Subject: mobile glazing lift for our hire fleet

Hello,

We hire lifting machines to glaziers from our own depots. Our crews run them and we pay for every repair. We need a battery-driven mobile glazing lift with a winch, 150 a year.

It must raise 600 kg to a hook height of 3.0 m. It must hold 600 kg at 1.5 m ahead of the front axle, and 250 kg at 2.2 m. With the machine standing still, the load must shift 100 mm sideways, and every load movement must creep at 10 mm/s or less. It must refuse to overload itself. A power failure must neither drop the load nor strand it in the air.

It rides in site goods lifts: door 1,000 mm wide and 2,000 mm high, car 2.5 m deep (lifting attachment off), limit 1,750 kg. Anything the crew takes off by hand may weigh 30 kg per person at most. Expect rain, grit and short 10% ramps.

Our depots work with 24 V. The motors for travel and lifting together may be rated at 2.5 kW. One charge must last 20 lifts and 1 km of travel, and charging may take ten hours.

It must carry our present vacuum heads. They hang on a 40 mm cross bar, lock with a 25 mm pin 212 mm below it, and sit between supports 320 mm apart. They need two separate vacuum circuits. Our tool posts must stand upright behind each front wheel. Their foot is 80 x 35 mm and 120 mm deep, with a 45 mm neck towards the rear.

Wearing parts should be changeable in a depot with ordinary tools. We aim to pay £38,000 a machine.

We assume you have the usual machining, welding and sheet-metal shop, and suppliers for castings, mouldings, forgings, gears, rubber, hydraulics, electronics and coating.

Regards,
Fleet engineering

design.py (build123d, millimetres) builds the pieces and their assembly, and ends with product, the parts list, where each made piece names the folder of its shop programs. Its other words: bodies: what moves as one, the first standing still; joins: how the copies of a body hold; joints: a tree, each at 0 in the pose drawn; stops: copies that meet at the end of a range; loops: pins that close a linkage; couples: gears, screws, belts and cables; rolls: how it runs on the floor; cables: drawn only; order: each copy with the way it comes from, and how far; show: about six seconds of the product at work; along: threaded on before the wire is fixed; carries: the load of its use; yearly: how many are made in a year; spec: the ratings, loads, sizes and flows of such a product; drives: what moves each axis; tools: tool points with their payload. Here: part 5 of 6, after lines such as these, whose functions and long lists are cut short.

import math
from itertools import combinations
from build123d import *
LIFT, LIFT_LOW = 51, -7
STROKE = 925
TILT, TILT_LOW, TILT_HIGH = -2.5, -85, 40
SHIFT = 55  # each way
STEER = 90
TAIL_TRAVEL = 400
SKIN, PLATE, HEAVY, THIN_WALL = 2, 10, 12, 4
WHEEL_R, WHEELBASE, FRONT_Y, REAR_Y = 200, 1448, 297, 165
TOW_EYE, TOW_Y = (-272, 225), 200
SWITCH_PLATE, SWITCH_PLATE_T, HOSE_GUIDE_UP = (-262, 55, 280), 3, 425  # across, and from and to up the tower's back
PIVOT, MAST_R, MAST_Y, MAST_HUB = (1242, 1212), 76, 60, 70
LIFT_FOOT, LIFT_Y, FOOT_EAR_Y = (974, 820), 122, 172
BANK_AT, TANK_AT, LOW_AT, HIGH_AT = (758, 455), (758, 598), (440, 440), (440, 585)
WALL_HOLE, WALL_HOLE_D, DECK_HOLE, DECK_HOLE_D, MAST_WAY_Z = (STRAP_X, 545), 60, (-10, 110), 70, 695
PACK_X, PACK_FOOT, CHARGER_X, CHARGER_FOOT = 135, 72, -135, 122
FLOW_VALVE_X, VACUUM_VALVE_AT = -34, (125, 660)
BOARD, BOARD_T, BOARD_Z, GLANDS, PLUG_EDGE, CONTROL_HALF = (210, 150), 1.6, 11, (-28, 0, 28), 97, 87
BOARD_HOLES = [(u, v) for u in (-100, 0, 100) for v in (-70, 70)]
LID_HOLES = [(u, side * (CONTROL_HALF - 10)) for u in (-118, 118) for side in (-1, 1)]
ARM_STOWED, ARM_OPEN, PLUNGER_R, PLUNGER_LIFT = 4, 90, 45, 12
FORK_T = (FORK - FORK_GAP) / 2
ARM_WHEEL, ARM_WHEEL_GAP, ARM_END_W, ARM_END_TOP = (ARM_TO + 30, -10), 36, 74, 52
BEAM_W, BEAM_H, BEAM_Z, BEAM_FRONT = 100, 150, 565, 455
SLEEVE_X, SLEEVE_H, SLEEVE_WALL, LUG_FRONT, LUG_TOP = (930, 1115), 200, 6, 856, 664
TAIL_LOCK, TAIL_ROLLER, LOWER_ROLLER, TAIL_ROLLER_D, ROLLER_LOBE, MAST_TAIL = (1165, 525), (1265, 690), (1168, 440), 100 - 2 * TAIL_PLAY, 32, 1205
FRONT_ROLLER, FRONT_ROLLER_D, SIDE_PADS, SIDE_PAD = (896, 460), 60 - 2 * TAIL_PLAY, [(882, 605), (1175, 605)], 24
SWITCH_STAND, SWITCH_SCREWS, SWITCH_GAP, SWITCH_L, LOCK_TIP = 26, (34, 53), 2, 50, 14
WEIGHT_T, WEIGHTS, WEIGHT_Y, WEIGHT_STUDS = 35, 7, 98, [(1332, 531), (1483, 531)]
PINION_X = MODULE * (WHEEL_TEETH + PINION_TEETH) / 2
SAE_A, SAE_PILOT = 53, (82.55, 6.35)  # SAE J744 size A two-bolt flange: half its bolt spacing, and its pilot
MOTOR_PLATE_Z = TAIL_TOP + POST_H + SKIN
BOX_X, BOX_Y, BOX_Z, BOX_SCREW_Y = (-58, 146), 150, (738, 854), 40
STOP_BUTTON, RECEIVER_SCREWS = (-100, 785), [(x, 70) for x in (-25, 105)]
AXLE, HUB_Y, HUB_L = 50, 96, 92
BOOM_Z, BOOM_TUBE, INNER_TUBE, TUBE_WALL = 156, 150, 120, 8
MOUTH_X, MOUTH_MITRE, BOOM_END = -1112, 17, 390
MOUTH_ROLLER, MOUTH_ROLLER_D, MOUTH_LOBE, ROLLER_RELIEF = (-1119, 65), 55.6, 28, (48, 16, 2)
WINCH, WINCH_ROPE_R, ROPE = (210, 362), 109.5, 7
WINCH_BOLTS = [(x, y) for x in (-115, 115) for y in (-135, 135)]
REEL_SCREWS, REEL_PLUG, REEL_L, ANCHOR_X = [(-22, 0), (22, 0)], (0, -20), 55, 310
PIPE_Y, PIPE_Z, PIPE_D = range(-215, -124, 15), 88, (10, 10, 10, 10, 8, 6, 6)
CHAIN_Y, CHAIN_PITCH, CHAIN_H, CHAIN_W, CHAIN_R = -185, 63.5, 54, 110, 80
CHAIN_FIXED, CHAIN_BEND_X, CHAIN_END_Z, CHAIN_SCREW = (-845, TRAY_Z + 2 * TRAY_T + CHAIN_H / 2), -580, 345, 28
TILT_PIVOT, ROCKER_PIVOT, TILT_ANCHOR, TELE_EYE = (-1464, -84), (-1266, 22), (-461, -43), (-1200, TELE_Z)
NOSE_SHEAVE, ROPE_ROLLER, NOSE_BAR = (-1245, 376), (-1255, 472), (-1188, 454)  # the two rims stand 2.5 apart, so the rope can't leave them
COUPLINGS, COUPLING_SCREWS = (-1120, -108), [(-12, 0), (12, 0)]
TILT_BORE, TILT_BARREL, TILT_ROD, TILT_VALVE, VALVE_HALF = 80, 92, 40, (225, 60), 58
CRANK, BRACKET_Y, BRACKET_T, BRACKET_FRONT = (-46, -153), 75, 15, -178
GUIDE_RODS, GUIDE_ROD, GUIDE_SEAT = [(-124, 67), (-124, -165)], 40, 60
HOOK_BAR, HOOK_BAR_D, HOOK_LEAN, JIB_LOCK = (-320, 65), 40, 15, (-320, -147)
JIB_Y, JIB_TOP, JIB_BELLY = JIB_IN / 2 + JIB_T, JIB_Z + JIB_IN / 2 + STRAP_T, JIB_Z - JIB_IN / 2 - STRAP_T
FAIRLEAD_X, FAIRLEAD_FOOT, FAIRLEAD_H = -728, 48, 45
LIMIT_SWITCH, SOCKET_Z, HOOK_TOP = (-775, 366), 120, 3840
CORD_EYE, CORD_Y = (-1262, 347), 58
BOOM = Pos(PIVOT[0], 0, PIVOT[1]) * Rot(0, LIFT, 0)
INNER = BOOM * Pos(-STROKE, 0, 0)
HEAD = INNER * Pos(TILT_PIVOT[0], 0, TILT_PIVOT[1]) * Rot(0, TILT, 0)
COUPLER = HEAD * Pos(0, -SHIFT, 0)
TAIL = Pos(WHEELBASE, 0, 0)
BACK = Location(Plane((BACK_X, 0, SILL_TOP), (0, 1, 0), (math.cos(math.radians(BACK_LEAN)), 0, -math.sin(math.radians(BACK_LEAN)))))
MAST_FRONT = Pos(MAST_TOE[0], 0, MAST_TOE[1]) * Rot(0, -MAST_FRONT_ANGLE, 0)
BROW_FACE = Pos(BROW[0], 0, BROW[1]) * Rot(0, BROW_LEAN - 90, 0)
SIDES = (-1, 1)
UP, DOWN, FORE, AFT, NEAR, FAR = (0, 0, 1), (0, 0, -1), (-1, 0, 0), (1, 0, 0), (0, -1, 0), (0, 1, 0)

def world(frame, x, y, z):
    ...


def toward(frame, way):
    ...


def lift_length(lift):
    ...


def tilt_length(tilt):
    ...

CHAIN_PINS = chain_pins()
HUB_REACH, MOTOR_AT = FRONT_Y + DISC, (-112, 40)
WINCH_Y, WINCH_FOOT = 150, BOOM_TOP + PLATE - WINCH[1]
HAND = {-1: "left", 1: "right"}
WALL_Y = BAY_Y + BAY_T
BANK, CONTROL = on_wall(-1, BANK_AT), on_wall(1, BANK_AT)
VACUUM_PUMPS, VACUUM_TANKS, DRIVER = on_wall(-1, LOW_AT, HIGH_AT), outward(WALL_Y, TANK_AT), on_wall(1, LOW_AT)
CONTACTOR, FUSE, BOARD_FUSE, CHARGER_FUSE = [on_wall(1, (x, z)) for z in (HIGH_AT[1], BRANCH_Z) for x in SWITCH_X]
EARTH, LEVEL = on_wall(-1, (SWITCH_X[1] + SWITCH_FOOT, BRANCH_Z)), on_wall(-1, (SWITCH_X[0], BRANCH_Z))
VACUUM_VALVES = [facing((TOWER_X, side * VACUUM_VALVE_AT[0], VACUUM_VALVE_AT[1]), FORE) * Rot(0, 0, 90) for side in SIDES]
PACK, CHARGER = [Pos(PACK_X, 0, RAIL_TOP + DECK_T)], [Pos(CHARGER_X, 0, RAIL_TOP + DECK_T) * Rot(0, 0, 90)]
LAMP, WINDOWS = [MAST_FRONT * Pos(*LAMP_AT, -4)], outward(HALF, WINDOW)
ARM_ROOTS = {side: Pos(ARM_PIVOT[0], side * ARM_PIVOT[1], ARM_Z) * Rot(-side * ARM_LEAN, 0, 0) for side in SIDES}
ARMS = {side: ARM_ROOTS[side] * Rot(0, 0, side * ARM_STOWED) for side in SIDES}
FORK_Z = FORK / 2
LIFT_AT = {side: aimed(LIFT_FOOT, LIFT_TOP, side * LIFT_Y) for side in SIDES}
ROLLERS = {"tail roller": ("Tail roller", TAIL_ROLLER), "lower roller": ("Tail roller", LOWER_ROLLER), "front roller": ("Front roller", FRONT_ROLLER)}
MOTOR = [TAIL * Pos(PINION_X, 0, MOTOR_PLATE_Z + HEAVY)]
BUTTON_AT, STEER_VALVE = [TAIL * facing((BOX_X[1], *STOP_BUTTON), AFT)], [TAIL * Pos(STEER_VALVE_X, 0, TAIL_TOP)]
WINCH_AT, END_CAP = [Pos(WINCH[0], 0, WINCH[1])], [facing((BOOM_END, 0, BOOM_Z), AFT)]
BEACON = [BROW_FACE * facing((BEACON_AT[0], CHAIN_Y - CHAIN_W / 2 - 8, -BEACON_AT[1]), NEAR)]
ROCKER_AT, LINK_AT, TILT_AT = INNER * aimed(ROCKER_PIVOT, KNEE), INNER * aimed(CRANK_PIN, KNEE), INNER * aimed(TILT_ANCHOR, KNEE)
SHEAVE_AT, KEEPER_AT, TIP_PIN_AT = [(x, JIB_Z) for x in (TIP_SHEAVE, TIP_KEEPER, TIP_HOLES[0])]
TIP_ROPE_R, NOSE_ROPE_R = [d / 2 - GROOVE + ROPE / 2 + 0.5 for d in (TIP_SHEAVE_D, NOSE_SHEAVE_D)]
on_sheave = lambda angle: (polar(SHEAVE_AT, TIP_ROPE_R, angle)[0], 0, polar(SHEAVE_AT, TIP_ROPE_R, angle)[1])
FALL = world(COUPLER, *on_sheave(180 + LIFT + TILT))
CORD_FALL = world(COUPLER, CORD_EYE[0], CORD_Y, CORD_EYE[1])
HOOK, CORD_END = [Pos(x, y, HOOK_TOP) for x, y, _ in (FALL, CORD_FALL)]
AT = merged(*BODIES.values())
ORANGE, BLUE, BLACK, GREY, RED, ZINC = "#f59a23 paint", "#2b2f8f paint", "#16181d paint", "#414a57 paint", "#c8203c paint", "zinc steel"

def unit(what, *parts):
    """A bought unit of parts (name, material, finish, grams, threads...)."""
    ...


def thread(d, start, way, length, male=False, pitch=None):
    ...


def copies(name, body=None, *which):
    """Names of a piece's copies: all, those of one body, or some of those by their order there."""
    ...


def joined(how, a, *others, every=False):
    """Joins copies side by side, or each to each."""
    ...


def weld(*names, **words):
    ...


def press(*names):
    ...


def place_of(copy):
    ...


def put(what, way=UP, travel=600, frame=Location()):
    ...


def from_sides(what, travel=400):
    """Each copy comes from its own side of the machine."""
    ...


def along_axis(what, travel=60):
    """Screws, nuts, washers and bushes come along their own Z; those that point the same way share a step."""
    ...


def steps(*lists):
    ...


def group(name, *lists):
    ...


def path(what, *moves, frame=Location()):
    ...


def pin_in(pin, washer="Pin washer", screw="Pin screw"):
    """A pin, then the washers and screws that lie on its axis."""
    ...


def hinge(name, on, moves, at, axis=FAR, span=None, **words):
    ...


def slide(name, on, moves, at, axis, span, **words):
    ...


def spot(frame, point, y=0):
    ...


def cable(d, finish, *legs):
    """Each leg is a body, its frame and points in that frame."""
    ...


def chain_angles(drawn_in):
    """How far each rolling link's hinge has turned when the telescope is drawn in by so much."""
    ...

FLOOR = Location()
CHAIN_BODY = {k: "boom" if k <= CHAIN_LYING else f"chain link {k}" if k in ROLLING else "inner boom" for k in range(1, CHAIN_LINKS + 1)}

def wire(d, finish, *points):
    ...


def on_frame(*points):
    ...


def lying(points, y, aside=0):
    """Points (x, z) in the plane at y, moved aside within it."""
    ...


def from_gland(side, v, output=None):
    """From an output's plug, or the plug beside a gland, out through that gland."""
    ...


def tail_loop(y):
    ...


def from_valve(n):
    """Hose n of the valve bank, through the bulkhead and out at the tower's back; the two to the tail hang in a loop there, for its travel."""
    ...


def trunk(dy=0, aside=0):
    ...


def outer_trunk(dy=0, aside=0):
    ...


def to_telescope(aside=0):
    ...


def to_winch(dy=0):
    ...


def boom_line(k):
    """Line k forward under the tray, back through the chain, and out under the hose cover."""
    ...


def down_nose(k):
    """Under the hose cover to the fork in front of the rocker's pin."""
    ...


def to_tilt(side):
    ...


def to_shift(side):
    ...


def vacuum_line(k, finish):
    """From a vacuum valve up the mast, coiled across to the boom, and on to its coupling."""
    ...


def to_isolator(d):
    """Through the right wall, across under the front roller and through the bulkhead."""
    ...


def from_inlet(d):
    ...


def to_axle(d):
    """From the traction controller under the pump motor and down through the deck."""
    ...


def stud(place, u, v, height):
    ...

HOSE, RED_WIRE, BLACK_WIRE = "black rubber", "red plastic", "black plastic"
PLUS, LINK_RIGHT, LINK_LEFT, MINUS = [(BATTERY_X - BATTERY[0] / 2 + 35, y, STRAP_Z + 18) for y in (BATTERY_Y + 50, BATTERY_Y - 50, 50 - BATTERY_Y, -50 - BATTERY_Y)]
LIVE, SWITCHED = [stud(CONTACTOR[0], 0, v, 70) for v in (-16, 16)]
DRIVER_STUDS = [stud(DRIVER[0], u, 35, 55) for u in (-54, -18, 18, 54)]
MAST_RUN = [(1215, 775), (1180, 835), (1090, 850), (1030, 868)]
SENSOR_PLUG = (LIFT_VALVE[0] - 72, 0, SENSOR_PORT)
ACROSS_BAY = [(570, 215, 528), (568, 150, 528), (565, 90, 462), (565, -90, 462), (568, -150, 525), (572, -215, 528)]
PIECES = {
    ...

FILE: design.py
    **unit("hydraulic winch 1 t with 80 cc orbital motor, 5:1 planetary gear, spring-applied brake, and brake valve with shuttle",
           ("Winch frame", "steel", GREY, 22000, *[thread(12, (x, y, WINCH_FOOT), UP, 12) for x, y in WINCH_BOLTS], *[thread(12, (x, -WINCH_Y - 28, 0), FAR, 20) for x in (-SAE_A, SAE_A)]),
           ("Winch drum", "steel", "#5a6068 paint", 26000), ("Winch motor", "cast iron", "#1673c4 paint", 6500), ("Winch valve", "steel", ZINC, 2600)),
    **unit("hydraulic power pack 24 V 1.3 kW, 3.2 l/min at 17 MPa, with relief valve, cartridge cavity, filter, start relay and 6 l tank",
           ("Pump block", "aluminium", "aluminium", 4500, thread(18, (FLOW_VALVE_X, 0, 165), DOWN, 14, pitch=1.5)), ("Pump motor", "steel", BLACK, 8500), ("Oil tank", "HDPE", "white plastic", 5500)),
    **unit("proportional three-way flow regulator, cartridge ISO 7789 M18 x 1.5, pressure-compensated, 0.1 to 3.2 l/min, 24 V 19 W", ("Flow valve", "steel", BLACK, 380, thread(18, (0, 0, 0), DOWN, 12, True, 1.5))),
    **unit("valve bank, six 4/3 solenoid valves 24 V 19 W with flow restrictors and hand overrides: five motor spools (A and B to tank), closed centre for the side shift", ("Valve bank", "steel", ZINC, 13000)),
    **unit("cross-port relief and load-holding valve, 13 MPa", ("Steering valve", "steel", BLACK, 4500)),
    **unit("AGM battery 12 V 150 Ah", ("Battery", "ABS", "#3a3d42 plastic", 45000)),
    **unit("self-adhesive EPDM foam strip 6 x 30, 280 long", ("Battery packer", "foam", "black rubber", 6)),
    **unit("battery charger 110-220 V, 24 V 20 A", ("Charger", "aluminium", "aluminium", 2800)),
    **unit("traction controller 24 V 150 A with brake output", ("Traction controller", "aluminium", "black plastic", 1100)),
    **unit("main contactor 24 V 200 A", ("Contactor", "steel", "black plastic", 650)),
    **unit("fuse 200 A in its holder", ("Main fuse", "PA6-GF30", "black plastic", 180)),
    **unit("fuse 20 A in its holder", ("Board fuse", "PA6-GF30", "black plastic", 45)),
    **unit("fuse 30 A in its holder", ("Charger fuse", "PA6-GF30", "black plastic", 45)),
    **unit("toothed earth ring terminal M6", ("Earth tag", "brass", "brass", 1)),
    **unit("battery isolator switch 250 A", ("Isolator", "PA6-GF30", "#b9c0c6 plastic", 220, thread(30, (0, 0, -PLATE - SWITCH_PLATE_T), DOWN, 20, True, 1.5))),
    **unit("mains inlet IP67 with cap", ("Charging inlet", "PA6", "#b9c0c6 plastic", 70, thread(30, (0, 0, -PLATE - SWITCH_PLATE_T), DOWN, 20, True, 1.5))),
    **unit("panel nut M30 x 1.5", ("Panel nut", "PA6", "black plastic", 5, thread(30, (0, 0, 0), UP, 6, pitch=1.5))),
    **unit("emergency stop button 22 mm, break contact 24 V 10 A", ("Stop button", "PA6", "red plastic", 70, thread(22, (0, 0, -SKIN), DOWN, 15, True, 1))),
    **unit("panel nut M22 x 1", ("Button nut", "PA6", "black plastic", 2, thread(22, (0, 0, 0), UP, 5, pitch=1))),
    **unit("radio remote handset with proportional joysticks, creep switch, vacuum keys, display, start key, stop button and its own cells", ("Handset", "ABS", "black plastic", 900)),
    **unit("radio remote receiver 24 V, CAN, with stop and start relays and brass inserts", ("Receiver", "ABS", "black plastic", 600, *[thread(6, (x - 40, 0, 0), UP, 12) for x, _ in RECEIVER_SCREWS])),
    **unit("vacuum pump 24 V 60 W, 40 l/min", ("Vacuum pump", "aluminium", "aluminium", 1900)),
    **unit("vacuum reserve tank 1.5 l with check valve and pressure switch", ("Vacuum tank", "aluminium", "aluminium", 1100)),
    **unit("3/2 vacuum solenoid valve 24 V 8 W, open to suction without current, with a vacuum gauge sensor (24 V, 1 to 5 V out) on its cup side", ("Vacuum valve", "aluminium", "aluminium", 380)),
    **unit("sealed enclosure 256 x 174 x 69 with cable glands", ("Control box", "PC", "#c9cbc8 plastic", 490, *[thread(4, (u, v, 65), DOWN, 14) for u, v in LID_HOLES], *[thread(3, (u, v, BOARD_Z), DOWN, 7) for u, v in BOARD_HOLES])),
    **unit("enclosure lid 256 x 174 with gasket", ("Control lid", "PC", "clear", 210)),
    **unit("signal lamp 24 V 3 W on a folding foot", ("Lamp foot", "ABS", "#d5d8da plastic", 220), ("Lamp lens", "PC", "#9fe0b4 plastic", 90)),
    **unit("warning beacon 24 V 3 W with buzzer", ("Beacon", "PC", "#d5d8da plastic", 260, thread(20, (0, 0, -3), DOWN, 13, True))),
    **unit("gyroscopic tilt sensor 24 V, CAN", ("Gyroscope", "aluminium", "black plastic", 130)),
    **unit("over-hoist limit switch 24 V 6 A with pull cord, closed while its weight hangs", ("Limit switch", "PA6", "black plastic", 110)),
    **unit("eye screw M6", ("Cord eye", "stainless steel 304", "steel", 12, thread(6, (0, 0, 0), DOWN, 7, True))),
    **unit("over-hoist weight with ring", ("Limit weight", "steel", BLACK, 450)),
    **unit("four-roller fairlead", ("Fairlead", "steel", ZINC, 2400)),
    **unit("thimble with two rope grips, 7 mm", ("Rope eye", "steel", ZINC, 260)),
    **unit("swivel hook 1 t with safety latch", ("Swivel", "steel", RED, 2300), ("Hook", "steel", RED, 600)),
    **unit("energy chain 40 x 90, pitch 63.5, radius 80", ("Chain link", "PA6-GF30", "#1b1d22 plastic", 95, *[thread(6, (CHAIN_PITCH / 2, side * CHAIN_SCREW, -CHAIN_H / 2), UP, 7) for side in SIDES]),
           ("Chain pin", "acetal (POM)", "#f2df4a plastic", 4)),
    **unit("bow shackle 2 t", ("Shackle", "steel", ZINC, 260, thread(16, (-9, 0, 0), FORE, 15))),
    **unit("shackle screw pin M16", ("Shackle pin", "steel", RED, 120, thread(16, (-9, 0, 0), FORE, 17, True))),
    **unit("twin hose clamp DIN 3015-3, 20 mm", ("Hose clamp", "aluminium", "aluminium", 70)),
    **unit("block with two self-sealing vacuum quick couplings", ("Vacuum couplings", "aluminium", ZINC, 380, *[thread(6, (u, v, 0), DOWN, 14) for u, v in COUPLING_SCREWS])),
    **unit("ball lock pin 20 x 145", ("Ball lock pin", "stainless steel 304", "steel", 750)),
    **unit("spring index plunger M16, pin 10, with lever", ("Plunger body", "steel", "brass", 60, thread(16, (0, 0, 0), DOWN, FORK_T, True)), ("Plunger pin", "steel", "black plastic", 80)),
    **unit("nylon wheel 100 x 35, bore 20", ("Arm wheel", "PA6", "white plastic", 220)),
    **unit("square-flange plain bearing LMK40 with self-aligning liner, 1 degree each way", ("Guide bush", "steel", ZINC, 1050)),
    **unit("flanged graphite-bronze bush ISO 4379 40 x 48 x 40", ("Pivot bush", "phosphor bronze", "bronze", 230)),
    **unit("flanged graphite-bronze bush ISO 4379 30 x 36 x 30", ("Flanged bush", "phosphor bronze", "bronze", 110)),
    **unit("graphite-bronze bush ISO 4379 30 x 36 x 15", ("Rocker bush", "phosphor bronze", "bronze", 41)),
    **unit("graphite-bronze bush ISO 4379 40 x 48 x 15", ("Knee bush", "phosphor bronze", "bronze", 73)),
    **unit("graphite-bronze bush ISO 4379 40 x 48 x 20", ("Link bush", "phosphor bronze", "bronze", 97)),
    **unit("graphite-bronze bush ISO 4379 25 x 32 x 30", ("Roller bush", "phosphor bronze", "bronze", 83)),
    **unit("taper roller bearing 32009", ("Kingpin cone", "steel", "steel", 200), ("Kingpin cup", "steel", "steel", 140)),
    **unit("taper roller bearing 32012", ("Lower kingpin cone", "steel", "steel", 370), ("Lower kingpin cup", "steel", "steel", 220)),
    **unit("taper roller bearing 32008", ("Inner hub cone", "steel", "steel", 170), ("Inner hub cup", "steel", "steel", 100)),
    **unit("taper roller bearing 30205", ("Hub bearing cone", "steel", "steel", 100), ("Hub bearing cup", "steel", "steel", 50)),
    **unit("shim rings DIN 988 45 x 55, chosen for 0.05 of end play", ("Kingpin shim", "steel", "steel", 12)),
    **unit("double-row ball bearing 3204-2RS", ("Sheave bearing cone", "steel", "steel", 70), ("Sheave bearing cup", "steel", "steel", 90)),
    **unit("lip seal 55 x 75 x 8", ("Kingpin seal", "rubber NBR", "black rubber", 25)),
    **unit("lip seal 70 x 95 x 10", ("Lower kingpin seal", "rubber NBR", "black rubber", 45)),
    **unit("lip seal 50 x 68 x 8", ("Inner hub seal", "rubber NBR", "black rubber", 21)),
    **unit("lip seal 32 x 52 x 8", ("Hub seal", "rubber NBR", "black rubber", 16)),
    **unit("screw-in wear pad M24 x 22 with locking patch", ("Side pad", "PA6", "black plastic", 10, thread(SIDE_PAD, (0, 0, 0), DOWN, 22, True))),
    **unit("clevis pin ISO 2341 B 16 x 110", ("Tip pin", "steel", ZINC, 190)),
    **unit("clevis pin ISO 2341 B 16 x 71", ("Keeper pin", "steel", ZINC, 130)),
    "Spring clip": {"bought": "spring cotter clip DIN 11024, 3 mm", "material": "spring steel", "finish": ZINC, "grams": 8, "flexible": True},
    **unit("washer ISO 7093 M20", ("Weight washer", "steel", ZINC, 77)),
    **unit("parallel key DIN 6885 B 14 x 9 x 32", ("Key", "steel", "steel", 32)),
    **unit("washer ISO 7093 M8", ("Small washer", "steel", ZINC, 6)),
    "Circlip": {"bought": "circlip DIN 472 47 x 1.75", "material": "spring steel", "finish": "blackened steel", "grams": 7, "flexible": True},
    **unit("panel connector M12, four pins, 4 A, with M16 x 1.5 stud", ("Jib socket", "brass", "nickel", 22, thread(16, (0, 0, 0), DOWN, 10, True, 1.5), thread(12, (0, 0, 4), UP, 10, True, 1))),
    **unit("cable connector M12, four sockets, 4 A, IP67", ("Jib plug", "PA6", "black plastic", 20, thread(12, (0, 0, 5), UP, 9, pitch=1))),
    **unit("rubber grommet 53 x 60 for 6 mm plate", ("Wall grommet", "rubber EPDM", "black rubber", 9)),
    **unit("rubber grommet 63 x 70 for 8 mm plate", ("Deck grommet", "rubber EPDM", "black rubber", 12)),
    **unit("rubber edge trim for 12 mm plate, 690 long", ("Bulkhead trim", "rubber EPDM", "black rubber", 55)),
    **unit("rubber edge trim for 10 mm plate, 520 long", ("Tower trim", "rubber EPDM", "black rubber", 38)),
    **unit("grease nipple M6", ("Grease nipple", "steel", ZINC, 4, thread(6, (0, 0, 0), DOWN, 6, True))),
}

JOINTS = [
    hinge("lift", "frame", "boom", spot(FLOOR, PIVOT), span=[LIFT_LOW - LIFT, 0]),
    slide("telescope", "boom", "inner boom", spot(BOOM, (MOUTH_X, BOOM_Z)), toward(BOOM, FORE), [-STROKE, 0]),
    hinge("tilt", "inner boom", "head", spot(INNER, TILT_PIVOT), span=[TILT_LOW - TILT, TILT_HIGH - TILT]),
    slide("side shift", "head", "coupler", spot(HEAD, GUIDE_RODS[0]), FAR, [0, 2 * SHIFT]),
    hinge("winch", "boom", "drum", spot(BOOM, WINCH), NEAR, [0, 1700]),
    {"name": "hoist", "type": "cord", "on": "coupler", "moves": "hook block", "at": FALL, "axis": DOWN, "range": [0, 3250]},
    {"name": "over-hoist", "type": "cord", "on": "coupler", "moves": "limit weight", "at": CORD_FALL, "axis": DOWN, "range": [-30, 0], "holds_by": "load"},
    hinge("hook swivel", "hook block", "hook", world(HOOK, 0, 0, -345), UP),
    slide("tail lock", "frame", "tail pin", spot(FLOOR, TAIL_LOCK), NEAR, [0, 170], loose=True),
    # With the pin out and the rear wheels chocked, the front wheels draw the chassis off the tail, at a creep
    slide("tail", "frame", "tail", (SLEEVE_X[1], 0, BEAM_Z), AFT, [0, TAIL_TRAVEL], after={"tail lock": 170}, holds_by=["Ball lock pin-1", "Tail beam-1"]),
    hinge("steer", "tail", "steering", (WHEELBASE, 0, BEAM_Z), UP, [-STEER, STEER]),
    hinge("pinion", "tail", "pinion", (WHEELBASE + PINION_X, 0, MOTOR_PLATE_Z + HEAVY), UP),
    *[hinge(body, "frame", body, spot(FLOOR, at)) for body, (_, at) in ROLLERS.items()],
    hinge("mouth roller", "boom", "mouth roller", spot(BOOM, MOUTH_ROLLER)),
    hinge("nose sheave", "inner boom", "nose sheave", spot(INNER, NOSE_SHEAVE)),
    hinge("rope roller", "inner boom", "rope roller", spot(INNER, ROPE_ROLLER)),
    hinge("tip sheave", "coupler", "tip sheave", spot(COUPLER, SHEAVE_AT)),
    hinge("tip pin", "coupler", "tip pin", spot(COUPLER, TIP_PIN_AT), slack=True),
    hinge("keeper pin", "coupler", "keeper pin", spot(COUPLER, KEEPER_AT), slack=True),
    hinge("keeper roller", "keeper pin", "keeper roller", spot(COUPLER, KEEPER_AT)),
    hinge("rocker", "inner boom", "rocker", spot(INNER, ROCKER_PIVOT)),
    hinge("link", "head", "link", spot(HEAD, CRANK)),
    hinge("tilt barrel", "inner boom", "tilt barrel", spot(INNER, TILT_ANCHOR)),
    slide("tilt rod", "tilt barrel", "tilt rod", world(TILT_AT, 450, 0, 0), toward(TILT_AT, AFT), [tilt_length(end) - tilt_length(TILT) for end in (TILT_LOW, TILT_HIGH)]),
    # Every link of the chain is hinged; those that never reach its bend ride with their boom
    *[hinge(f"chain {k}", CHAIN_BODY[k - 1], CHAIN_BODY[k], spot(BOOM, CHAIN_PINS[k - 1], CHAIN_Y), NEAR, [-1 - bend, 49 - bend], limp=True) for k, bend in chain_angles(0)[1].items()],
]
for k, (side, hand) in enumerate(HAND.items(), 1):
    JOINTS += [
        hinge(f"{hand} wheel", "frame", f"{hand} wheel", (0, side * (FRONT_Y - 30), WHEEL_R)),
        hinge(f"{hand} rear wheel", "steering", f"{hand} rear wheel", (WHEELBASE, side * (HUB_Y + HUB_L / 2), WHEEL_R)),
        hinge(f"{hand} barrel", "frame", f"{hand} barrel", spot(FLOOR, LIFT_FOOT, side * LIFT_Y)),
        slide(f"{hand} rod", f"{hand} barrel", f"{hand} rod", world(LIFT_AT[side], 620, 0, 0), toward(LIFT_AT[side], AFT), [lift_length(LIFT_LOW) - lift_length(LIFT), 0]),
        hinge(f"{hand} stabiliser", "frame", f"{hand} arm", world(ARMS[side], 0, 0, 0), toward(ARMS[side], (0, 0, side)), [0, ARM_OPEN - ARM_STOWED],
              after={f"{hand} plunger": PLUNGER_LIFT}, holds_by=[f"Plunger pin-{k}", f"Quadrant-{k}"]),
        slide(f"{hand} plunger", f"{hand} arm", f"{hand} plunger", world(ARMS[side], PLUNGER_R, 0, FORK_Z), toward(ARMS[side], UP), [0, PLUNGER_LIFT]),
        hinge(f"{hand} shackle", "frame", f"{hand} shackle", spot(FLOOR, TOW_EYE, side * TOW_Y), slack=True),
        hinge(f"{hand} arm wheel", f"{hand} arm", f"{hand} arm wheel", spot(ARMS[side], ARM_WHEEL), toward(ARMS[side], AFT)),
    ]

STOPS = [*[{"joint": "telescope", "at": at, "between": ["Telescope rod-1", "Telescope barrel-1"]} for at in (-STROKE, 0)],
         *[{"joint": "side shift", "at": at, "between": ["Shift rod-1", "Shift barrel-1"]} for at in (0, 2 * SHIFT)],
         *[{"joint": "steer", "at": side * STEER, "between": ["Steering lug-1", "Steering stop-1"]} for side in SIDES],
         {"joint": "tail", "at": 0, "between": ["Stop block-1", "Sleeve-1"]}, {"joint": "tail", "at": TAIL_TRAVEL, "between": ["Stop collar-1", "Sleeve lug-1"]}]
for k, hand in enumerate(HAND.values(), 1):
    STOPS += [{"joint": f"{hand} stabiliser", "at": 0, "between": [f"Arm fork-{k}", f"Quadrant-{k}"]},
              {"joint": f"{hand} stabiliser", "at": ARM_OPEN - ARM_STOWED, "between": [f"Arm fork-{k}", f"Arm stop-{k}"]},
              *[{"joint": f"{hand} plunger", "at": at, "between": [f"Plunger pin-{k}", f"Plunger body-{k}"]} for at in (0, PLUNGER_LIFT)]]

SILLS, SHELLS, CROSS_TUBES = ["Left sill-1", "Right sill-1"], ["Left shell-1", "Right shell-1"], ["Front cross tube-1", "Rear cross tube-1"]
# Screws without a lock nut are bought with locking patch, DIN 267-28: 10.9 with socket heads, 8.8 with hexagon heads
JOINS = [
    *weld("Floor", SILLS, CROSS_TUBES, "Battery stop", "Bulkhead", "Mast plate", "Sill doubler"), *weld(SILLS, "Sill doubler"), *weld("Sill rib", "Floor", "Sill doubler", "Rail"),
    *weld(CROSS_TUBES, SILLS, every=True), *weld("Front cross tube", "Rail", "Upright", "Front hoop"),
    *weld("Front plate", "Rail", "Tow lug"), *weld("Bulkhead", "Rail", SILLS, SHELLS, "Sleeve", "Sleeve lug", "Mast plate", "Bay wall"), *weld("Sleeve lug", "Sleeve", "Pad bridge"), *weld("Rail", "Bay wall", "Rail sleeve", "Cowl tab"),
    *weld("Mast plate", "Sleeve", "Mast front", "Mast back", "Mast hub", "Foot shelf", "Foot gusset", SHELLS), *weld("Foot shelf", "Foot ear", "Foot gusset"), *weld("Foot ear", "Foot gusset"),
    *weld("Tower back", SHELLS, "Mast plate"), *weld(SILLS, SHELLS, "Rear hoop"), *weld("Hood rail", "Front hoop", "Rear hoop"),
    *weld("Cowl top", "Left cowl", "Right cowl"), *weld("Steering cover", "Stop guard"), *weld("Quadrant", "Quadrant back"),
    *weld("Arm", "Arm fork", "Arm end"), *weld("Arm end", "Wheel bracket"),
    *weld("Hanger", "Tail beam", "Weight boss", "Upper deck", "Lower deck"), *weld("Tail beam", "Stop block"), *weld("Kingpin", "Rear axle", "Steering lug"),
    *weld("Boom tube", "Boom side", "Telescope lug", "Winch deck", "Pad seat"), *weld("Boom side", "Doubler", "Head shelf", "Gusset"),
    *weld("Doubler", "Pivot boss"), *weld("Head shelf", "Head ear", "Gusset"), *weld("Tray bracket", "Tray rail", "Chain tray"),
    *weld("Nose plate", "Inner tube", "Nose doubler", "Nose web", "Nose hub"), *weld("Inner tube", "Wire anchor"), *weld("Rocker", "Rocker tie"), *weld("Link", "Link tie"), *weld("Bracket plate", "Bracket web"),
    *weld("Cheek", "Cheek tie", every=True), *weld(["Cheek-2"], "Shift bridge"),
    *weld("Jib side", "Top strap", "Belly strap", "Jib collar", "Tip boss", "Hook bar", "Lock tube", "Jib gusset"),
    *weld("Hook bar", "Bar cap", copies("Jib gusset", None, 1, 3)), *weld(copies("Jib gusset", None, 0, 2), "Lock tube", "Jib rest"), *weld("Lock tube", "Jib rest"),
    *press("Mast hub", "Pivot bush"), *press("Nose hub", copies("Flanged bush", "inner boom")), *press("Mouth roller", "Roller bush"),
    *[join for body, (name, _) in ROLLERS.items() for join in press(copies(name, body), copies("Flanged bush", body))],
    *press("Rocker", "Rocker bush", "Knee bush"), *press("Link", "Link bush"), *press("Inner tube", "Tail pad"), *press("Pad bridge", "Sleeve pad"),
    *press("Kingpin housing", "Kingpin cup", "Kingpin seal", "Lower kingpin cup", "Lower kingpin seal", "Steering stop"), *press("Kingpin", "Lower kingpin cone"),
    *press("Rear hub", "Inner hub cup", "Hub bearing cup", "Inner hub seal", "Hub seal"), *press(["Nose sheave-1", "Rope roller-1", "Tip sheave-1"], "Sheave bearing cup"),
    *joined("linked", "Rope eye", "Swivel"), *joined("clamp", "Spring clip", ["Tip pin-1", "Keeper pin-1"]), *joined("rests", "Handset", "Remote tray"),
    *joined("glue", copies("Battery packer")[:2], "Battery stop"), *joined("glue", copies("Battery packer")[2:], "Rail"),
]

both = lambda a, b, k: [f"{a}-{k}", f"{b}-{k}"]
OUT_OF_BAY = [(-150, 0, 0), (0, 0, 700)]
ORDER = steps(
    # Frame and mast are welded as one, line-bored and coated
    put("Floor"), from_sides(SILLS), put("Sill doubler"), put("Sill rib"), put("Front cross tube", FORE), put("Rear cross tube", AFT), put("Battery stop"), put("Bulkhead"), put("Rail"), put("Rail sleeve"),
    put("Front plate", FORE), put("Tow lug", FORE), from_sides("Cowl tab"),
    put("Upright"), put("Sleeve", AFT), put("Sleeve lug", FORE), put("Pad bridge"), put("Mast plate", UP, 1300), put("Mast front", UP, 400, MAST_FRONT), put("Mast back", AFT), put("Mast hub", NEAR), put("Tower back", AFT),
    from_sides(SHELLS), from_sides("Foot shelf"), from_sides("Foot gusset"), from_sides("Foot ear"), put("Bay wall"), path("Rear hoop-1", *OUT_OF_BAY), put("Front hoop"), from_sides("Hood rail"),
    along_axis("Pivot bush"), along_axis("Wall grommet"),
    [{"put": copies(name), "in_place": "wound"} for name in ("Bulkhead trim", "Tower trim")],  # strip that is pressed on round the edge
    # Rollers and pads for the tail, and the stabilisers' quadrants
    *[group(body, put(copies(name, body)), along_axis(copies("Flanged bush", body))) for body, (name, _) in ROLLERS.items()],
    group("sleeve pad", put("Sleeve pad"), put("Pad backing", UP, 60)), path("@sleeve pad", (0, 0, -40), (-300, 0, 0)),
    put("@tail roller", AFT), put("@lower roller", AFT), put("@front roller", FORE, 150), *map(pin_in, copies("Nose pin", "frame")),
    along_axis("Roller cam"), pin_in("Cam pin-1"), along_axis("Cam screw"),
    *[steps(group(f"{hand} quadrant", put([f"Quadrant back-{k}"]), put([f"Quadrant-{k}"], (0, side, 0)), along_axis([f"Arm stop-{k}"])), put(f"@{hand} quadrant", (0, side, 0)),
            along_axis(copies("Quadrant screw")[6 * k - 6:6 * k - 3], 200), path(copies("Quadrant screw")[6 * k - 3:6 * k], (0, -side * 170, 0), (0, 0, 700))) for k, (side, hand) in enumerate(HAND.items(), 1)],
    # Drive axle, supply and controls. To change a battery, cowl, hood and left panel come off, the strap is drawn out and the tail is run out
    put(["Drive axle-1", "Traction motor-1", "Half shaft-1", "Half shaft-2"], DOWN, 300), put("Deck"), along_axis("Deck grommet"), along_axis("Axle bolt", 200),
    *[put(pair_, way) for pair_, way in ((["Rim-1", "Front tyre-1"], NEAR), (["Rim-3", "Front tyre-2"], FAR))],
    along_axis(copies("Wheel nut", "left wheel") + copies("Wheel nut", "right wheel")),
    put("Battery packer"), put("Battery", UP, 700), put("Battery strap", NEAR), along_axis("Strap screw", 100), put(["Pump block-1", "Pump motor-1", "Oil tank-1"]), along_axis(copies("Foot screw", "frame")),
    along_axis("Flow valve", 100), put("Charger"),
    along_axis("Switch plate"), along_axis("Hose guide"), along_axis(copies("Plate screw", "frame")), along_axis("Isolator", 150), along_axis("Charging inlet", 150),
    *[path(f"Panel nut-{k}", toward(BACK, (0, 0, -50)), (0, 0, up), (-280, 0, 0), (0, -300, 0)) for k, up in ((1, 60), (2, 125))],
    *[along_axis(name, 300) for name in ("Valve bank", "Vacuum pump", "Vacuum tank", "Vacuum valve", "Level sensor", "Traction controller", "Contactor", "Main fuse", "Board fuse", "Charger fuse", "Control box")],
    along_axis("Unit screw"), along_axis("Earth tag"), along_axis("Earth screw"),
    along_axis("Control board", 200), along_axis("Board screw"), along_axis("Control lid", 200), along_axis("Lid screw"),
    put(["Lamp foot-1", "Lamp lens-1"], UP, 200, MAST_FRONT), along_axis("Lamp screw"),
    # Tail: weldment, steering, rear wheels
    group("kingpin", put("Kingpin"), put("Rear axle", NEAR), put("Steering lug")),
    group("housing", put("Kingpin housing"), put(both("Lower kingpin cup", "Lower kingpin cone", 1), DOWN, 60), put("Lower kingpin seal", DOWN, 60), put("Steering stop", DOWN, 100)),
    group("steering drive", put("Motor plate"), put(["Steering motor-1", "Motor shaft-1"]), along_axis(copies("Motor screw", "tail")), put("Pinion", DOWN, 100),
          along_axis(copies("Pin washer", "pinion")), along_axis(copies("Pin screw", "pinion"))),
    group("steering cover", put("Steering cover"), put("Stop guard", AFT), put("Stop button", AFT, 150), along_axis("Button nut"), put("Receiver"), along_axis("Receiver screw")),
    *[group(f"{hand} hub", put([f"Rear hub-{k}"]), put(both("Inner hub cup", "Inner hub cone", k), (0, -side, 0), 60), put([f"Inner hub seal-{k}"], (0, -side, 0), 60),
            put(both("Hub bearing cup", "Hub bearing cone", k), (0, side, 0), 60), along_axis([f"Hub seal-{k}"]), along_axis(copies("Wheel stud", f"{hand} rear wheel"), 120))
      for k, (side, hand) in enumerate(HAND.items(), 1)],
    group("tail", put("Tail beam"), along_axis("Stop block"), from_sides("Hanger"), put("Upper deck"), put("Lower deck", DOWN), along_axis("Weight boss"),
          put("@housing", DOWN), along_axis("Housing bolt", 100), along_axis(copies("Grease nipple", "tail")), put("@kingpin", DOWN), along_axis("Kingpin shim", 100),
          put(both("Kingpin cup", "Kingpin cone", 1), UP, 100), along_axis("Kingpin spacer"), along_axis("Kingpin seal"), put("Key", AFT, 60), put("Steering gear"),
          along_axis(copies("Large washer", "steering")), along_axis(copies("Pin screw", "steering")), put("Post"), put("Gear guard"), put("@steering drive"), along_axis("Post screw", 120),
          put("@steering cover"), along_axis(copies("Cover screw", "tail")), put("Steering valve"), along_axis(copies("Foot screw", "tail")),
          put("@left hub", NEAR), put("@right hub", FAR), along_axis("Axle washer"), along_axis("Axle nut"), put(["Rim-2", "Rear tyre-1"], NEAR), put(["Rim-4", "Rear tyre-2"], FAR),
          along_axis(copies("Wheel nut", "left rear wheel") + copies("Wheel nut", "right rear wheel"))),
    put("@tail", AFT, 1000), path("Stop bar-1", (0, -118, 0), (0, 0, 700)), along_axis("Stop collar"), along_axis(copies("Pin washer", "tail")), along_axis("Stop screw"),
    *[path(copies(name, "frame"), (0, 0, 22), *OUT_OF_BAY) for name in ("Adjuster", "Adjuster nut")], along_axis(copies("Side pad", None, 0, 2)), along_axis(copies("Side pad", None, 1, 3), 300), along_axis("Ball lock pin", 300),
    *[path(what, (0, out, 0), *OUT_OF_BAY) for what, out in (("Switch bracket-1", 15), (copies("Bracket screw")[:2], 45), ("Tail switch-1", 25), ("Switch nut-1", 40))],
    *[along_axis(what, 300) for what in (["Switch bracket-2"], copies("Bracket screw")[2:], "Pin switch", ["Switch nut-2"])],
    # Covers
    put(["Left panel-1", "Right panel-1"], UP, 500), path("Hood-1", (-80, 0, 0), (0, 0, 500)),
    group("cowl", put("Cowl top"), put("Left cowl", NEAR), put("Right cowl", FAR), along_axis("Window"), along_axis("Window screw"), along_axis("Window nut")),
    put("@cowl"), along_axis(copies("Cover screw", "frame")), put("Remote tray", NEAR), along_axis(copies("Tray screw", "frame")),
    # Boom
    group("inner boom", put("Inner tube"), from_sides("Nose plate"), put("Nose doubler", DOWN, 300, INNER), put("Nose web", UP, 300, INNER * BROW_FACE), put("Nose hub", NEAR),
          put("Wire anchor", AFT, 150, INNER), along_axis(copies("Flanged bush", "inner boom")), along_axis("Tail shim"), along_axis("Tail pad"), along_axis("Wear strip"), along_axis("Strip screw")),
    group("end cap", put("End cap"), put("Boom sensor", FORE, 100, BOOM), along_axis(copies("Plate screw", "boom"))),
    group("mouth roller", put("Mouth roller"), along_axis("Roller bush")),
    group("boom", put("Boom tube"), from_sides("Boom side"), from_sides("Doubler"), from_sides("Pivot boss"), from_sides("Head shelf"), from_sides("Gusset"), from_sides("Head ear"),
          put("Telescope lug", UP, 300, BOOM), put("Winch deck", UP, 300, BOOM), put("Pad seat", UP, 300, BOOM),
          put("@inner boom", FORE, 800, BOOM), put("@mouth roller", DOWN, 300, BOOM), pin_in("Roller pin-1"),
          *[along_axis(name) for name in ("Wear pad", "Pad disc", "Pad cover", "Pad screw", *[copies(name, "boom") for name in ("Adjuster", "Adjuster nut", "Grease nipple")])],
          put("@end cap", AFT, 150, BOOM), along_axis("Cap screw"),
          put(["Telescope barrel-1", "Telescope rod-1", "Telescope eye-1", "Telescope valve-1"], UP, 500, BOOM), pin_in("Telescope pin-1"), pin_in("Nose pin-3")),
    put("@boom", UP, 500, BOOM), put("Pivot pin", NEAR), along_axis("Keeper"), along_axis(copies("Pin screw", "boom", 0, 1)), along_axis(copies("Flag screw", "boom")),
    *[steps(group(f"{hand} cylinder", put([*both("Lift barrel", "Lift rod", k), f"Lift eye-{k}"]), along_axis([f"Pressure sensor-{k}"], 350)), put(f"@{hand} cylinder", (-1, 0, 0.3), 500))
      for k, hand in enumerate(HAND.values(), 1)],
    from_sides("Foot pin"), along_axis(copies("Flag", "frame")),
    along_axis(copies("Pin screw", "frame", 0, 1)), along_axis(copies("Flag screw", "frame")), pin_in("Lift pin-1", "Large washer"),
    # Tilt linkage, head and coupler
    group("rocker", put(["Rocker-1"]), put("Rocker tie", FAR), put(["Rocker-2"], FAR), along_axis("Rocker bush"), along_axis("Knee bush")),
    group("link", put(["Link-1"]), put("Link tie", FAR), put(["Link-2"], FAR), along_axis("Link bush")),
    group("head", put("Bracket web"), from_sides("Bracket plate"), along_axis("Guide bush", 120), along_axis("Bush screw"), put(["Shift barrel-1", "Shift rod-1"], NEAR), along_axis("Shift screw"),
          along_axis("Hose fitting"), along_axis("Gyroscope"), along_axis(copies("Sensor screw", "head"))),
    group("coupler", put(["Cheek-1"]), put("Cheek tie", FAR), put(["Cheek-2"], FAR), put("Shift bridge", FAR)),
    put("@rocker", DOWN, 400, INNER), put("Rocker spacer", DOWN, 400, INNER), pin_in("Nose pin-4"),
    put(["Tilt barrel-1", "Tilt rod-1", "Tilt eye-1", "Tilt valve-1"], DOWN, 300, INNER), pin_in("Nose pin-5"), put("@link", DOWN, 300, INNER), pin_in("Knee pin-1", "Large washer"),
    put("@head", FORE, 400, HEAD), pin_in("Head pin-1"), pin_in("Crank pin-1", "Large washer"),
    put("@coupler", FORE, 400, HEAD), pin_in("Guide rod-1", "Large washer"), pin_in("Guide rod-2", "Large washer"), along_axis("Rod screw"),
    # Winch, rope guides and chain
    put(["Winch frame-1", "Winch drum-1", "Winch motor-1", "Winch valve-1"], UP, 400, BOOM), along_axis(copies("Motor screw", "boom")), along_axis("Winch bolt", 400),
    from_sides("Guide plate"), put("Guide bar", UP, 200, BOOM), along_axis("Guide screw"),
    *[group(name, put(name.capitalize()), put(both("Sheave bearing cup", "Sheave bearing cone", k), NEAR, 60), along_axis([f"Circlip-{k}"])) for k, name in enumerate(("nose sheave", "rope roller", "tip sheave"), 1)],
    *[steps(group(f"{name} with spacers", put(f"@{name}"), along_axis(copies("Nose spacer")[k::2])), put(f"@{name} with spacers", UP, 300, INNER),
            pin_in(f"Nose axle-{k + 1}", "Small washer", "Small pin screw")) for k, name in enumerate(("nose sheave", "rope roller"))],
    put("Nose bar", UP, 300, INNER), along_axis("Bar screw"),
    group("tray", put("Tray rail"), put("Tray bracket", NEAR), put("Chain tray", UP, 200, BOOM),
          put(copies("Line clamp")[:2], DOWN, 100, BOOM), put(copies("Line clamp")[2:], DOWN, 100, BOOM), along_axis("Line plate"), along_axis("Line screw")),
    put("@tray", NEAR), along_axis(copies("Tray screw", "boom")), put("Chain shim", UP, 200, BOOM),
    group("chain", *[put([link], AFT, 100, place_of(link)) for link in copies("Chain link")], along_axis("Chain pin")), put("@chain", UP, 300, BOOM),
    group("hose cover", put("Hose cover"), along_axis("Beacon"), along_axis("Beacon nut"), put("Vacuum couplings", DOWN, 150, BOOM), along_axis("Coupling screw")),
    put("@hose cover", UP, 300, INNER * BROW_FACE), along_axis("Brow screw"), along_axis("Chain screw", 150), along_axis("Hose clamp"), along_axis("Clamp screw"),
    # Jib and hook
    group("jib", put(["Jib side-1"]), put("Top strap", FAR), put("Belly strap", FAR), put(["Jib side-2"], FAR), put("Jib collar", FORE, 100, HEAD), along_axis("Tip boss"),
          put("Hook bar", NEAR), put("Lock tube", NEAR), from_sides("Jib gusset"), from_sides("Jib rest"), along_axis("Bar cap"),
          put("Tip tube", FORE, 400, HEAD), along_axis("Tip pin", 200), put("@tip sheave", UP, 200, HEAD), along_axis("Tip spacer"),
          pin_in("Tip axle-1"), put("Keeper roller", FORE, 100, HEAD), along_axis("Keeper pin", 150), along_axis("Spring clip"), along_axis("Cord eye"),
          along_axis("Jib socket"), along_axis("Fairlead", 150), along_axis(copies("Tray screw", "coupler")), along_axis("Limit switch"), along_axis(copies("Sensor screw", "coupler"))),
    path("@jib", (72 * math.sin(math.radians(HOOK_LEAN)), 0, 72 * math.cos(math.radians(HOOK_LEAN))), (-20, 0, 40), (-400, 0, 0), frame=HEAD),
    put("Lock pin", NEAR), along_axis(copies("Flag", "coupler")), along_axis("Lock handle"), along_axis(copies("Flag screw", "coupler")), along_axis("Jib plug", 20),
    put("Limit weight", DOWN), put(["Swivel-1", "Hook-1"], DOWN),
    [{"put": ["Rope eye-1"], "in_place": "tied"}],  # the rope is laid round a thimble and gripped twice
    # Counterweights, stabilisers and shackles
    along_axis("Weight stud", 400), *[from_sides(copies("Counterweight")[k:k + 2]) for k in range(0, 2 * WEIGHTS, 2)], along_axis("Weight washer"), along_axis("Weight nut"),
    *[steps(group(f"{hand} arm wheel", put([f"Arm wheel-{k}"]), along_axis([f"Wheel sleeve-{k}"])),
            group(f"{hand} arm", put([f"Arm-{k}"]), put([f"Arm fork-{k}"], FORE, 100, ARMS[side]), put([f"Arm end-{k}"], AFT, 100, ARMS[side]),
                  put([f"Wheel bracket-{k}"], UP, 200, ARMS[side]), put(f"@{hand} arm wheel", DOWN, 200, ARMS[side]), along_axis([f"Arm wheel screw-{k}"], 100)),
            along_axis([f"Pivot sleeve-{k}"]), put(f"@{hand} arm", (0, side, 0), 150, ARM_ROOTS[side]), along_axis([f"Arm bolt-{k}"], 120), along_axis([f"Arm nut-{k}"]),
            put(both("Plunger body", "Plunger pin", k), UP, 100, ARMS[side])) for k, (side, hand) in enumerate(HAND.items(), 1)],
    put("Shackle", FORE, 100), from_sides("Shackle pin", 100), path("Handset-1", (0, 0, 85), (0, -300, 0)),
)

# Rails: 24 V from two 150 Ah batteries in series, through the 200 A fuse and the isolator. Behind the contactor, 35 mm2: pump motor (1.3 kW, 80 A, by its start relay)
#   and traction controller (150 A peak), which feeds the traction motor and its brake. Ahead of the contactor, 2.5 mm2 behind a 20 A fuse: the board, which makes 5 V for its logic.
# Each branch has its own fuse on the board: the two vacuum circuits 5 A each; the stop chain 7.5 A, and behind it the over-hoist feed 3 A;
#   logic, beacon, signal lamp, receiver, boom cable, load sensors, and traction controller with level sensor 2 A each. A chafed lead takes out its own branch only.
# The charger feeds the batteries through a 30 A fuse; the mains inlet's earth goes to the charger and, by a wire of its own, to the frame.
# Board outputs, each a MOSFET with a flyback diode: twelve valve coils (0.8 A, three at a time, valve loom), flow valve (0.8 A, pulsed), pump relay and contactor (1 A, their own leads),
#   two vacuum pumps (2.5 A) and two release valves (0.35 A, vacuum looms), signal lamp (lamp lead) and beacon (boom cable). On CAN: traction controller and level sensor (their leads),
#   radio receiver (tail cable), gyroscope and boom sensor (boom cable), and a pressure sensor in each lift cylinder, on the load side of its counterbalance valve (load sensor lead).
# Board inputs: two vacuum switches and two vacuum gauge sensors (vacuum looms), tail switch and pin switch (their own leads), the jib's link (boom cable), and the stop and over-hoist feeds.
# The stop button and the receiver's stop relay (tail cable) lie in series, and drop a self-holding relay that feeds valves, pump relay and contactor: the spools vent and the brakes close.
#   Only the handset's start key pulls it in again. The vacuum pumps run on, and the cups hold. With no power, the lowering screws on the lift's valves let the boom down.
# The release valves shut the tanks off and vent the cups while both vacuum keys are held, or until the first suction. The handset's display shows the vacuum of each circuit.
# The jib's socket has a link, which pulls in the jib relay: the over-hoist switch (boom cable) then lies in the feed of winch in, telescope out and tilt down.
#   With the jib unplugged the relay feeds telescope out and tilt down itself, and the winch can't hoist. An over-hoist feed that is live without the link stops the machine.
CABLES = [
    # Rope, over-hoist cord and the boom sensor's wire
    cable(ROPE, "steel", ("boom", BOOM, (WINCH[0], 0, WINCH[1] + WINCH_ROPE_R), (-365, 0, 455)), ("inner boom", INNER, (NOSE_SHEAVE[0] + 30, 0, NOSE_SHEAVE[1] + NOSE_ROPE_R + 1), (NOSE_SHEAVE[0] - 8, 0, NOSE_SHEAVE[1] + NOSE_ROPE_R)),
          ("coupler", COUPLER, (FAIRLEAD_X + 40, 0, JIB_TOP + FAIRLEAD_H), (FAIRLEAD_X - 40, 0, JIB_TOP + FAIRLEAD_H), *[on_sheave(a) for a in (93, 120, 150, 180, 205, 180 + LIFT + TILT)])),
    cable(ROPE, "steel", ("coupler", FLOOR, FALL), ("hook block", HOOK, (0, 0, 0))),
    cable(2, "steel", ("coupler", COUPLER, (LIMIT_SWITCH[0] - 25, CORD_Y, LIMIT_SWITCH[1]), (CORD_EYE[0] + 20, CORD_Y, CORD_EYE[1] + 4), (CORD_EYE[0] + 5, CORD_Y, CORD_EYE[1] + 3.5)), ("coupler", FLOOR, CORD_FALL)),
    cable(2, "steel", ("coupler", FLOOR, CORD_FALL), ("limit weight", CORD_END, (0, 0, 6))),
    cable(1, "steel", ("boom", BOOM, (BOOM_END - REEL_L, 0, BOOM_Z)), ("inner boom", INNER, (ANCHOR_X + 12, 0, BOOM_Z))),
    # Oil: pressure and return, then two hoses from each valve
    *[wire(13, HOSE, world(PACK[0], 78, side * 18, 135), (290, side * 18 - 30, 500), (420, -125, 545 + side * 9), (555, -150, 552 + side * 9), (588, -195, 550 + side * 9), (603, -235 + side * 14, 505),
           (BANK_AT[0] - 128, -228 + side * 14, BANK_AT[1] + 26)) for side in SIDES],
    *[cable(10, HOSE, from_valve(n), on_frame((1172, -128 - 12 * n, 625), (1205, -112 - 12 * n, 690)), ("tail", FLOOR, (1290, -125 - 12 * n, 745 - 30 * n), (1340, -110, 725 - 26 * n)),
            ("tail", STEER_VALVE[0], (0, -62, 60) if n == 0 else (0, -48, 35))) for n in (0, 1)],
    *[cable(10, HOSE, ("tail", STEER_VALVE[0], (18, side * 24, 143), (52, side * 22, 143)), ("tail", MOTOR[0], (-85, side * 16, 70), (-48, side * 14, 64))) for side in SIDES],
    *[cable(10, HOSE, from_valve(2 + n), on_frame((1178, -104, 640 + 8 * n), *lying(MAST_RUN, -102, SIDES[n] * 7)), ("left barrel", LIFT_AT[-1], (97, SIDES[n] * 10, -54))) for n in (0, 1)],
    *[cable(10, HOSE, ("left barrel", LIFT_AT[-1], (x, 22, -34), (x + 10, 50, -22)), ("right barrel", LIFT_AT[1], (x + 10, -50, -22), (x, -22, -34))) for x in (112, 128)],
    *[cable(10, HOSE, from_valve(4 + n), *outer_trunk(7, SIDES[n] * 6), to_telescope(SIDES[n] * 6), ("boom", BOOM, (-500, -54 - 10 * n, 243), (-547 - 80 * n, -50, 258))) for n in (0, 1)],
    *[cable(10, HOSE, from_valve(6 + n), *outer_trunk(-6, SIDES[n] * 6), to_winch(SIDES[n] * 7), ("boom", BOOM, (WINCH[0] + 22, -245 + SIDES[n] * 18, WINCH[1] + 143))) for n in (0, 1)],
    *[cable(10, HOSE, from_valve(8 + n), *trunk(-9, SIDES[n] * 7), *boom_line(n), down_nose(2 + n), *to_shift(SIDES[n]), ("head", AT["Hose fitting"][n], (0, 0, 50))) for n in (0, 1)],
    *[cable(10, HOSE, from_valve(10 + n), *trunk(2, SIDES[n] * 9), *boom_line(2 + n), down_nose(n), to_tilt(SIDES[n]), ("tilt barrel", TILT_AT, (305 - 60 * n, -52, TILT_VALVE[1] + 14), (265 - 80 * n, -30, TILT_VALVE[1] + 20))) for n in (0, 1)],
    # Sleeves over the hoses
    cable(40, HOSE, *trunk()), cable(30, HOSE, *outer_trunk(), to_telescope()), cable(28, HOSE, outer_trunk()[-1], to_winch(), ("boom", BOOM, (190, -245, 503))), wire(30, HOSE, *lying(MAST_RUN, -102)),
    *[cable(20, HOSE, down_nose(n), to_tilt(SIDES[n])) for n in (0, 1)], *[cable(20, HOSE, down_nose(2 + n), *to_shift(SIDES[n])) for n in (0, 1)],
    # Vacuum, two circuits
    wire(8, BLACK_WIRE, world(VACUUM_PUMPS[1], -40, 56, 60), (440, -250, 662), (560, -245, 635), (TANK_AT[0] - 136, -WALL_Y - 52, TANK_AT[1])),
    wire(8, BLACK_WIRE, world(VACUUM_PUMPS[0], -40, 56, 60), (440, -253, 520), (555, -232, 550), (566, -165, 562), (570, -70, 670), (570, 70, 670), (572, 165, 566), (580, 230, 572), (TANK_AT[0] - 136, WALL_Y + 52, TANK_AT[1])),
    *[wire(6, BLACK_WIRE, (TANK_AT[0] + 136, side * (WALL_Y + 52), TANK_AT[1]), (925, side * 225, 592), (934, side * 188, 596), (927, side * 175, 625), (923, side * 168, 652), world(valve, 0, -side * 28, 20))
      for side, valve in zip(SIDES, VACUUM_VALVES)],
    vacuum_line(0, "red plastic"), vacuum_line(1, "#1f6fb5 plastic"),
    # Power
    wire(11, BLACK_WIRE, LINK_LEFT, (LINK_LEFT[0], 0, 458), LINK_RIGHT),
    wire(11, RED_WIRE, PLUS, (440, 137, 490), (540, 150, 538), (564, 195, 546), (550, 250, 550), stud(FUSE[0], 0, 30, 30)),
    wire(11, RED_WIRE, stud(FUSE[0], 0, -30, 30), (545, 262, 605), *to_isolator(7)), wire(11, RED_WIRE, LIVE, (450, 296, 600), (555, 280, 565), *to_isolator(-7)),
    wire(11, RED_WIRE, SWITCHED, (330, 292, 565), (235, 240, 575), world(PACK[0], 35, 195, 175)), wire(11, RED_WIRE, SWITCHED, (378, 296, 490), DRIVER_STUDS[0]),
    wire(11, BLACK_WIRE, MINUS, (350, -115, 475), (300, 70, 540), (190, 150, 595), world(PACK[0], -35, 195, 175)),
    wire(11, BLACK_WIRE, MINUS, (335, -90, 445), (295, 130, 430), (315, 265, 430), (390, 298, 425), DRIVER_STUDS[1]),
    *[wire(9, finish, DRIVER_STUDS[2 + k], *to_axle(12 * k - 6), (-95 - 25 * k, 60 + 20 * k, 318)) for k, finish in enumerate((RED_WIRE, BLACK_WIRE))],
    wire(6, BLACK_WIRE, world(DRIVER[0], 0, 60, 40), *to_axle(-18), (MOTOR_AT[0], 148, 292)),
    # Charging, with a three-core mains lead
    *[wire(6, finish, stud(CHARGER[0], side * 80, 50, 62), (-100, side * 60, 490), (40, side * 24, 575), (230, side * 24, 580), *end) for side, finish, end in (
        (1, RED_WIRE, [(300, 150, 585), (312, 215, 555), (345, 262, 538), (440, 258, 528), stud(CHARGER_FUSE[0], -10, 0, 24)]), (-1, BLACK_WIRE, [(335, -110, 500), MINUS]))],
    wire(6, RED_WIRE, stud(CHARGER_FUSE[0], 10, 0, 24), (505, 258, 538), stud(FUSE[0], 0, 30, 30)),
    wire(4, "#7fb238 plastic", *from_inlet(-5), (945, -128, 560), (640, -135, 545), (592, -165, 530), (586, -203, 526), (562, -210, 520), world(EARTH[0], 7, 0, 2)),
    wire(9, BLACK_WIRE, *from_inlet(3), (945, -140, 580), (400, -120, 620), (230, -15, 618), (30, 0, 608), (-25, 0, 440), (CHARGER_X + 70, 0, 400)),
    # Controls: board supply, then controller, contactor and pump relay leads
    cable(6, RED_WIRE, from_gland(-1, -28), on_frame((570, 285, 500), (440, 275, 514), stud(BOARD_FUSE[0], 10, 0, 24))), wire(6, RED_WIRE, stud(BOARD_FUSE[0], -10, 0, 24), (368, 285, 545), (375, 300, 590), LIVE),
    cable(6, BLACK_WIRE, from_gland(-1, -25), on_frame((570, 275, 470), (480, 292, 430), DRIVER_STUDS[1])),
    cable(6, BLACK_WIRE, from_gland(-1, 28), ("frame", DRIVER[0], (125, 13, 40), (76, 10, 35))),
    cable(5, BLACK_WIRE, from_gland(-1, 25, 0), on_frame((570, 255, 475), (525, 266, 520), (445, 252, 545)), ("frame", CONTACTOR[0], (24, 15, 40))),
    cable(5, BLACK_WIRE, from_gland(-1, 31, 1), on_frame((565, 245, 470), (520, 256, 506), (320, 250, 510), (220, 190, 560)), ("frame", PACK[0], (22, 150, 185))),
    cable(5, BLACK_WIRE, on_frame((220, 190, 560)), ("frame", PACK[0], (40, 130, 222), (-15, 80, 205), (FLOW_VALVE_X, 18, 192))),
    # Valve loom and vacuum looms
    cable(11, BLACK_WIRE, from_gland(-1, 0), on_frame(*ACROSS_BAY, (572, -240, 480)), ("frame", BANK[0], (-165, 0, 35))),
    cable(9, BLACK_WIRE, ("frame", BANK[0], (-165, 0, 35), (-160, -60, 36), (-120, -86, 36), (100, -82, 36))), cable(9, BLACK_WIRE, ("frame", BANK[0], (-165, 0, 35), (-160, 55, 20), (-120, 84, 24), (100, 82, 24))),
    *[cable(6, BLACK_WIRE, on_frame(ACROSS_BAY[-1]), ("frame", pump, (110, 0, 46), (76, 0, 42))) for pump in VACUUM_PUMPS],
    *[cable(5, BLACK_WIRE, on_frame(start), ("frame", tank, (-160, 0, 60), (-124, 0, 72))) for start, tank in zip((ACROSS_BAY[-1], ACROSS_BAY[0]), VACUUM_TANKS)],

    *[cable(5, BLACK_WIRE, on_frame(start, (700, side * 165, 610)), ("frame", valve, (5, -side * 8, 125), (0, 0, 80))) for side, start, valve in zip(SIDES, (ACROSS_BAY[-2], ACROSS_BAY[1]), VACUUM_VALVES)],
    cable(5, BLACK_WIRE, on_frame(ACROSS_BAY[-1]), ("frame", LEVEL[0], (135, -14, 25), (65, -6, 19), (25, 0, 17))),
    # Load sensor lead, the leads of tail switch and pin switch, and the boom sensor's branch of the boom cable
    cable(5, BLACK_WIRE, from_gland(1, -24), on_frame((965, 220, 505), (1060, 175, 570), (1120, 145, 612), (1178, 104, 644), *lying(MAST_RUN, 102)), ("right barrel", LIFT_AT[1], (130, -4, -96), SENSOR_PLUG)),
    cable(5, BLACK_WIRE, *[(f"{HAND[side]} barrel", LIFT_AT[side], *[SENSOR_PLUG, (158, -side * 14, -84), (150, -side * 44, -60), (150, -side * 72, -20)][::side]) for side in (1, -1)]),
    cable(5, BLACK_WIRE, from_gland(1, -32), on_frame((928, 218, 505), (935, 190, 524), (920, 166, 541)), ("frame", AT["Tail switch"][0], (0, 0, SWITCH_L + 15), (0, 0, SWITCH_L))),
    cable(5, BLACK_WIRE, from_gland(1, -28), on_frame((965, 226, 502), (1060, 181, 567), (1120, 152, 606), (1152, 160, 592), (1162, 170, 552)), ("frame", AT["Pin switch"][0], (0, -4, SWITCH_L + 18), (0, 0, SWITCH_L))),
    cable(5, BLACK_WIRE, ("boom", BOOM * END_CAP[0], (*REEL_PLUG, 16), (0, -36, 28), (-6, -72, 24), (-16, -92, 0)), ("boom", BOOM, (380, -30, 62), (200, -48, 55), (145, -66, 42), (135, -100, 42), (95, -135, 70), (50, -158, PIPE_Z))),
    # Lamp lead, tail cable and boom cable
    cable(5, BLACK_WIRE, from_gland(1, -28, -1), on_frame((932, 205, 520), (932, 165, 572), (912, 100, 598), (904, 86, 650), (904, 74, 694), (910, 35, 710), (932, 3, MAST_WAY_Z + 8), (975, 0, MAST_WAY_Z + 7), (1030, -20, 850)),
          ("frame", LAMP[0], (-66, 0, -40), (-60, 0, 0), (-42, 0, 22), (-16, 0, 26))),
    *[cable(6, BLACK_WIRE, from_gland(1, d), on_frame((965, 215, 490 + d), *tail_loop(150 + 2 * d), (1115, 135, 590 + d), (1190, 115, 680 + d)), ("tail", TAIL, (-170, 110, 790 + d), (-62, 85, 797 + d), *end))
      for d, end in ((-3, [(-10, 60, 800), (-5, -70, 790), (50, -105, STOP_BUTTON[1]), (BOX_X[1] - 45, *STOP_BUTTON)]), (3, [(10, 78, 808), (40, 70, 835), (40, 70, BOX_Z[1])]))],
    cable(8, BLACK_WIRE, from_gland(1, 28), on_frame((930, 205, 450), (928, 140, 440), (920, 85, 402), (920, -85, 402), (930, -116, 455), (962, -125, 482), (1115, -125, 600)), *trunk(12), *boom_line(4), ("inner boom", INNER, (-1180, -165, 345))),
    cable(5, BLACK_WIRE, ("inner boom", INNER, (-1180, -165, 345)), ("inner boom", INNER * BEACON[0], (0, 0, -50), (0, 0, -16))),
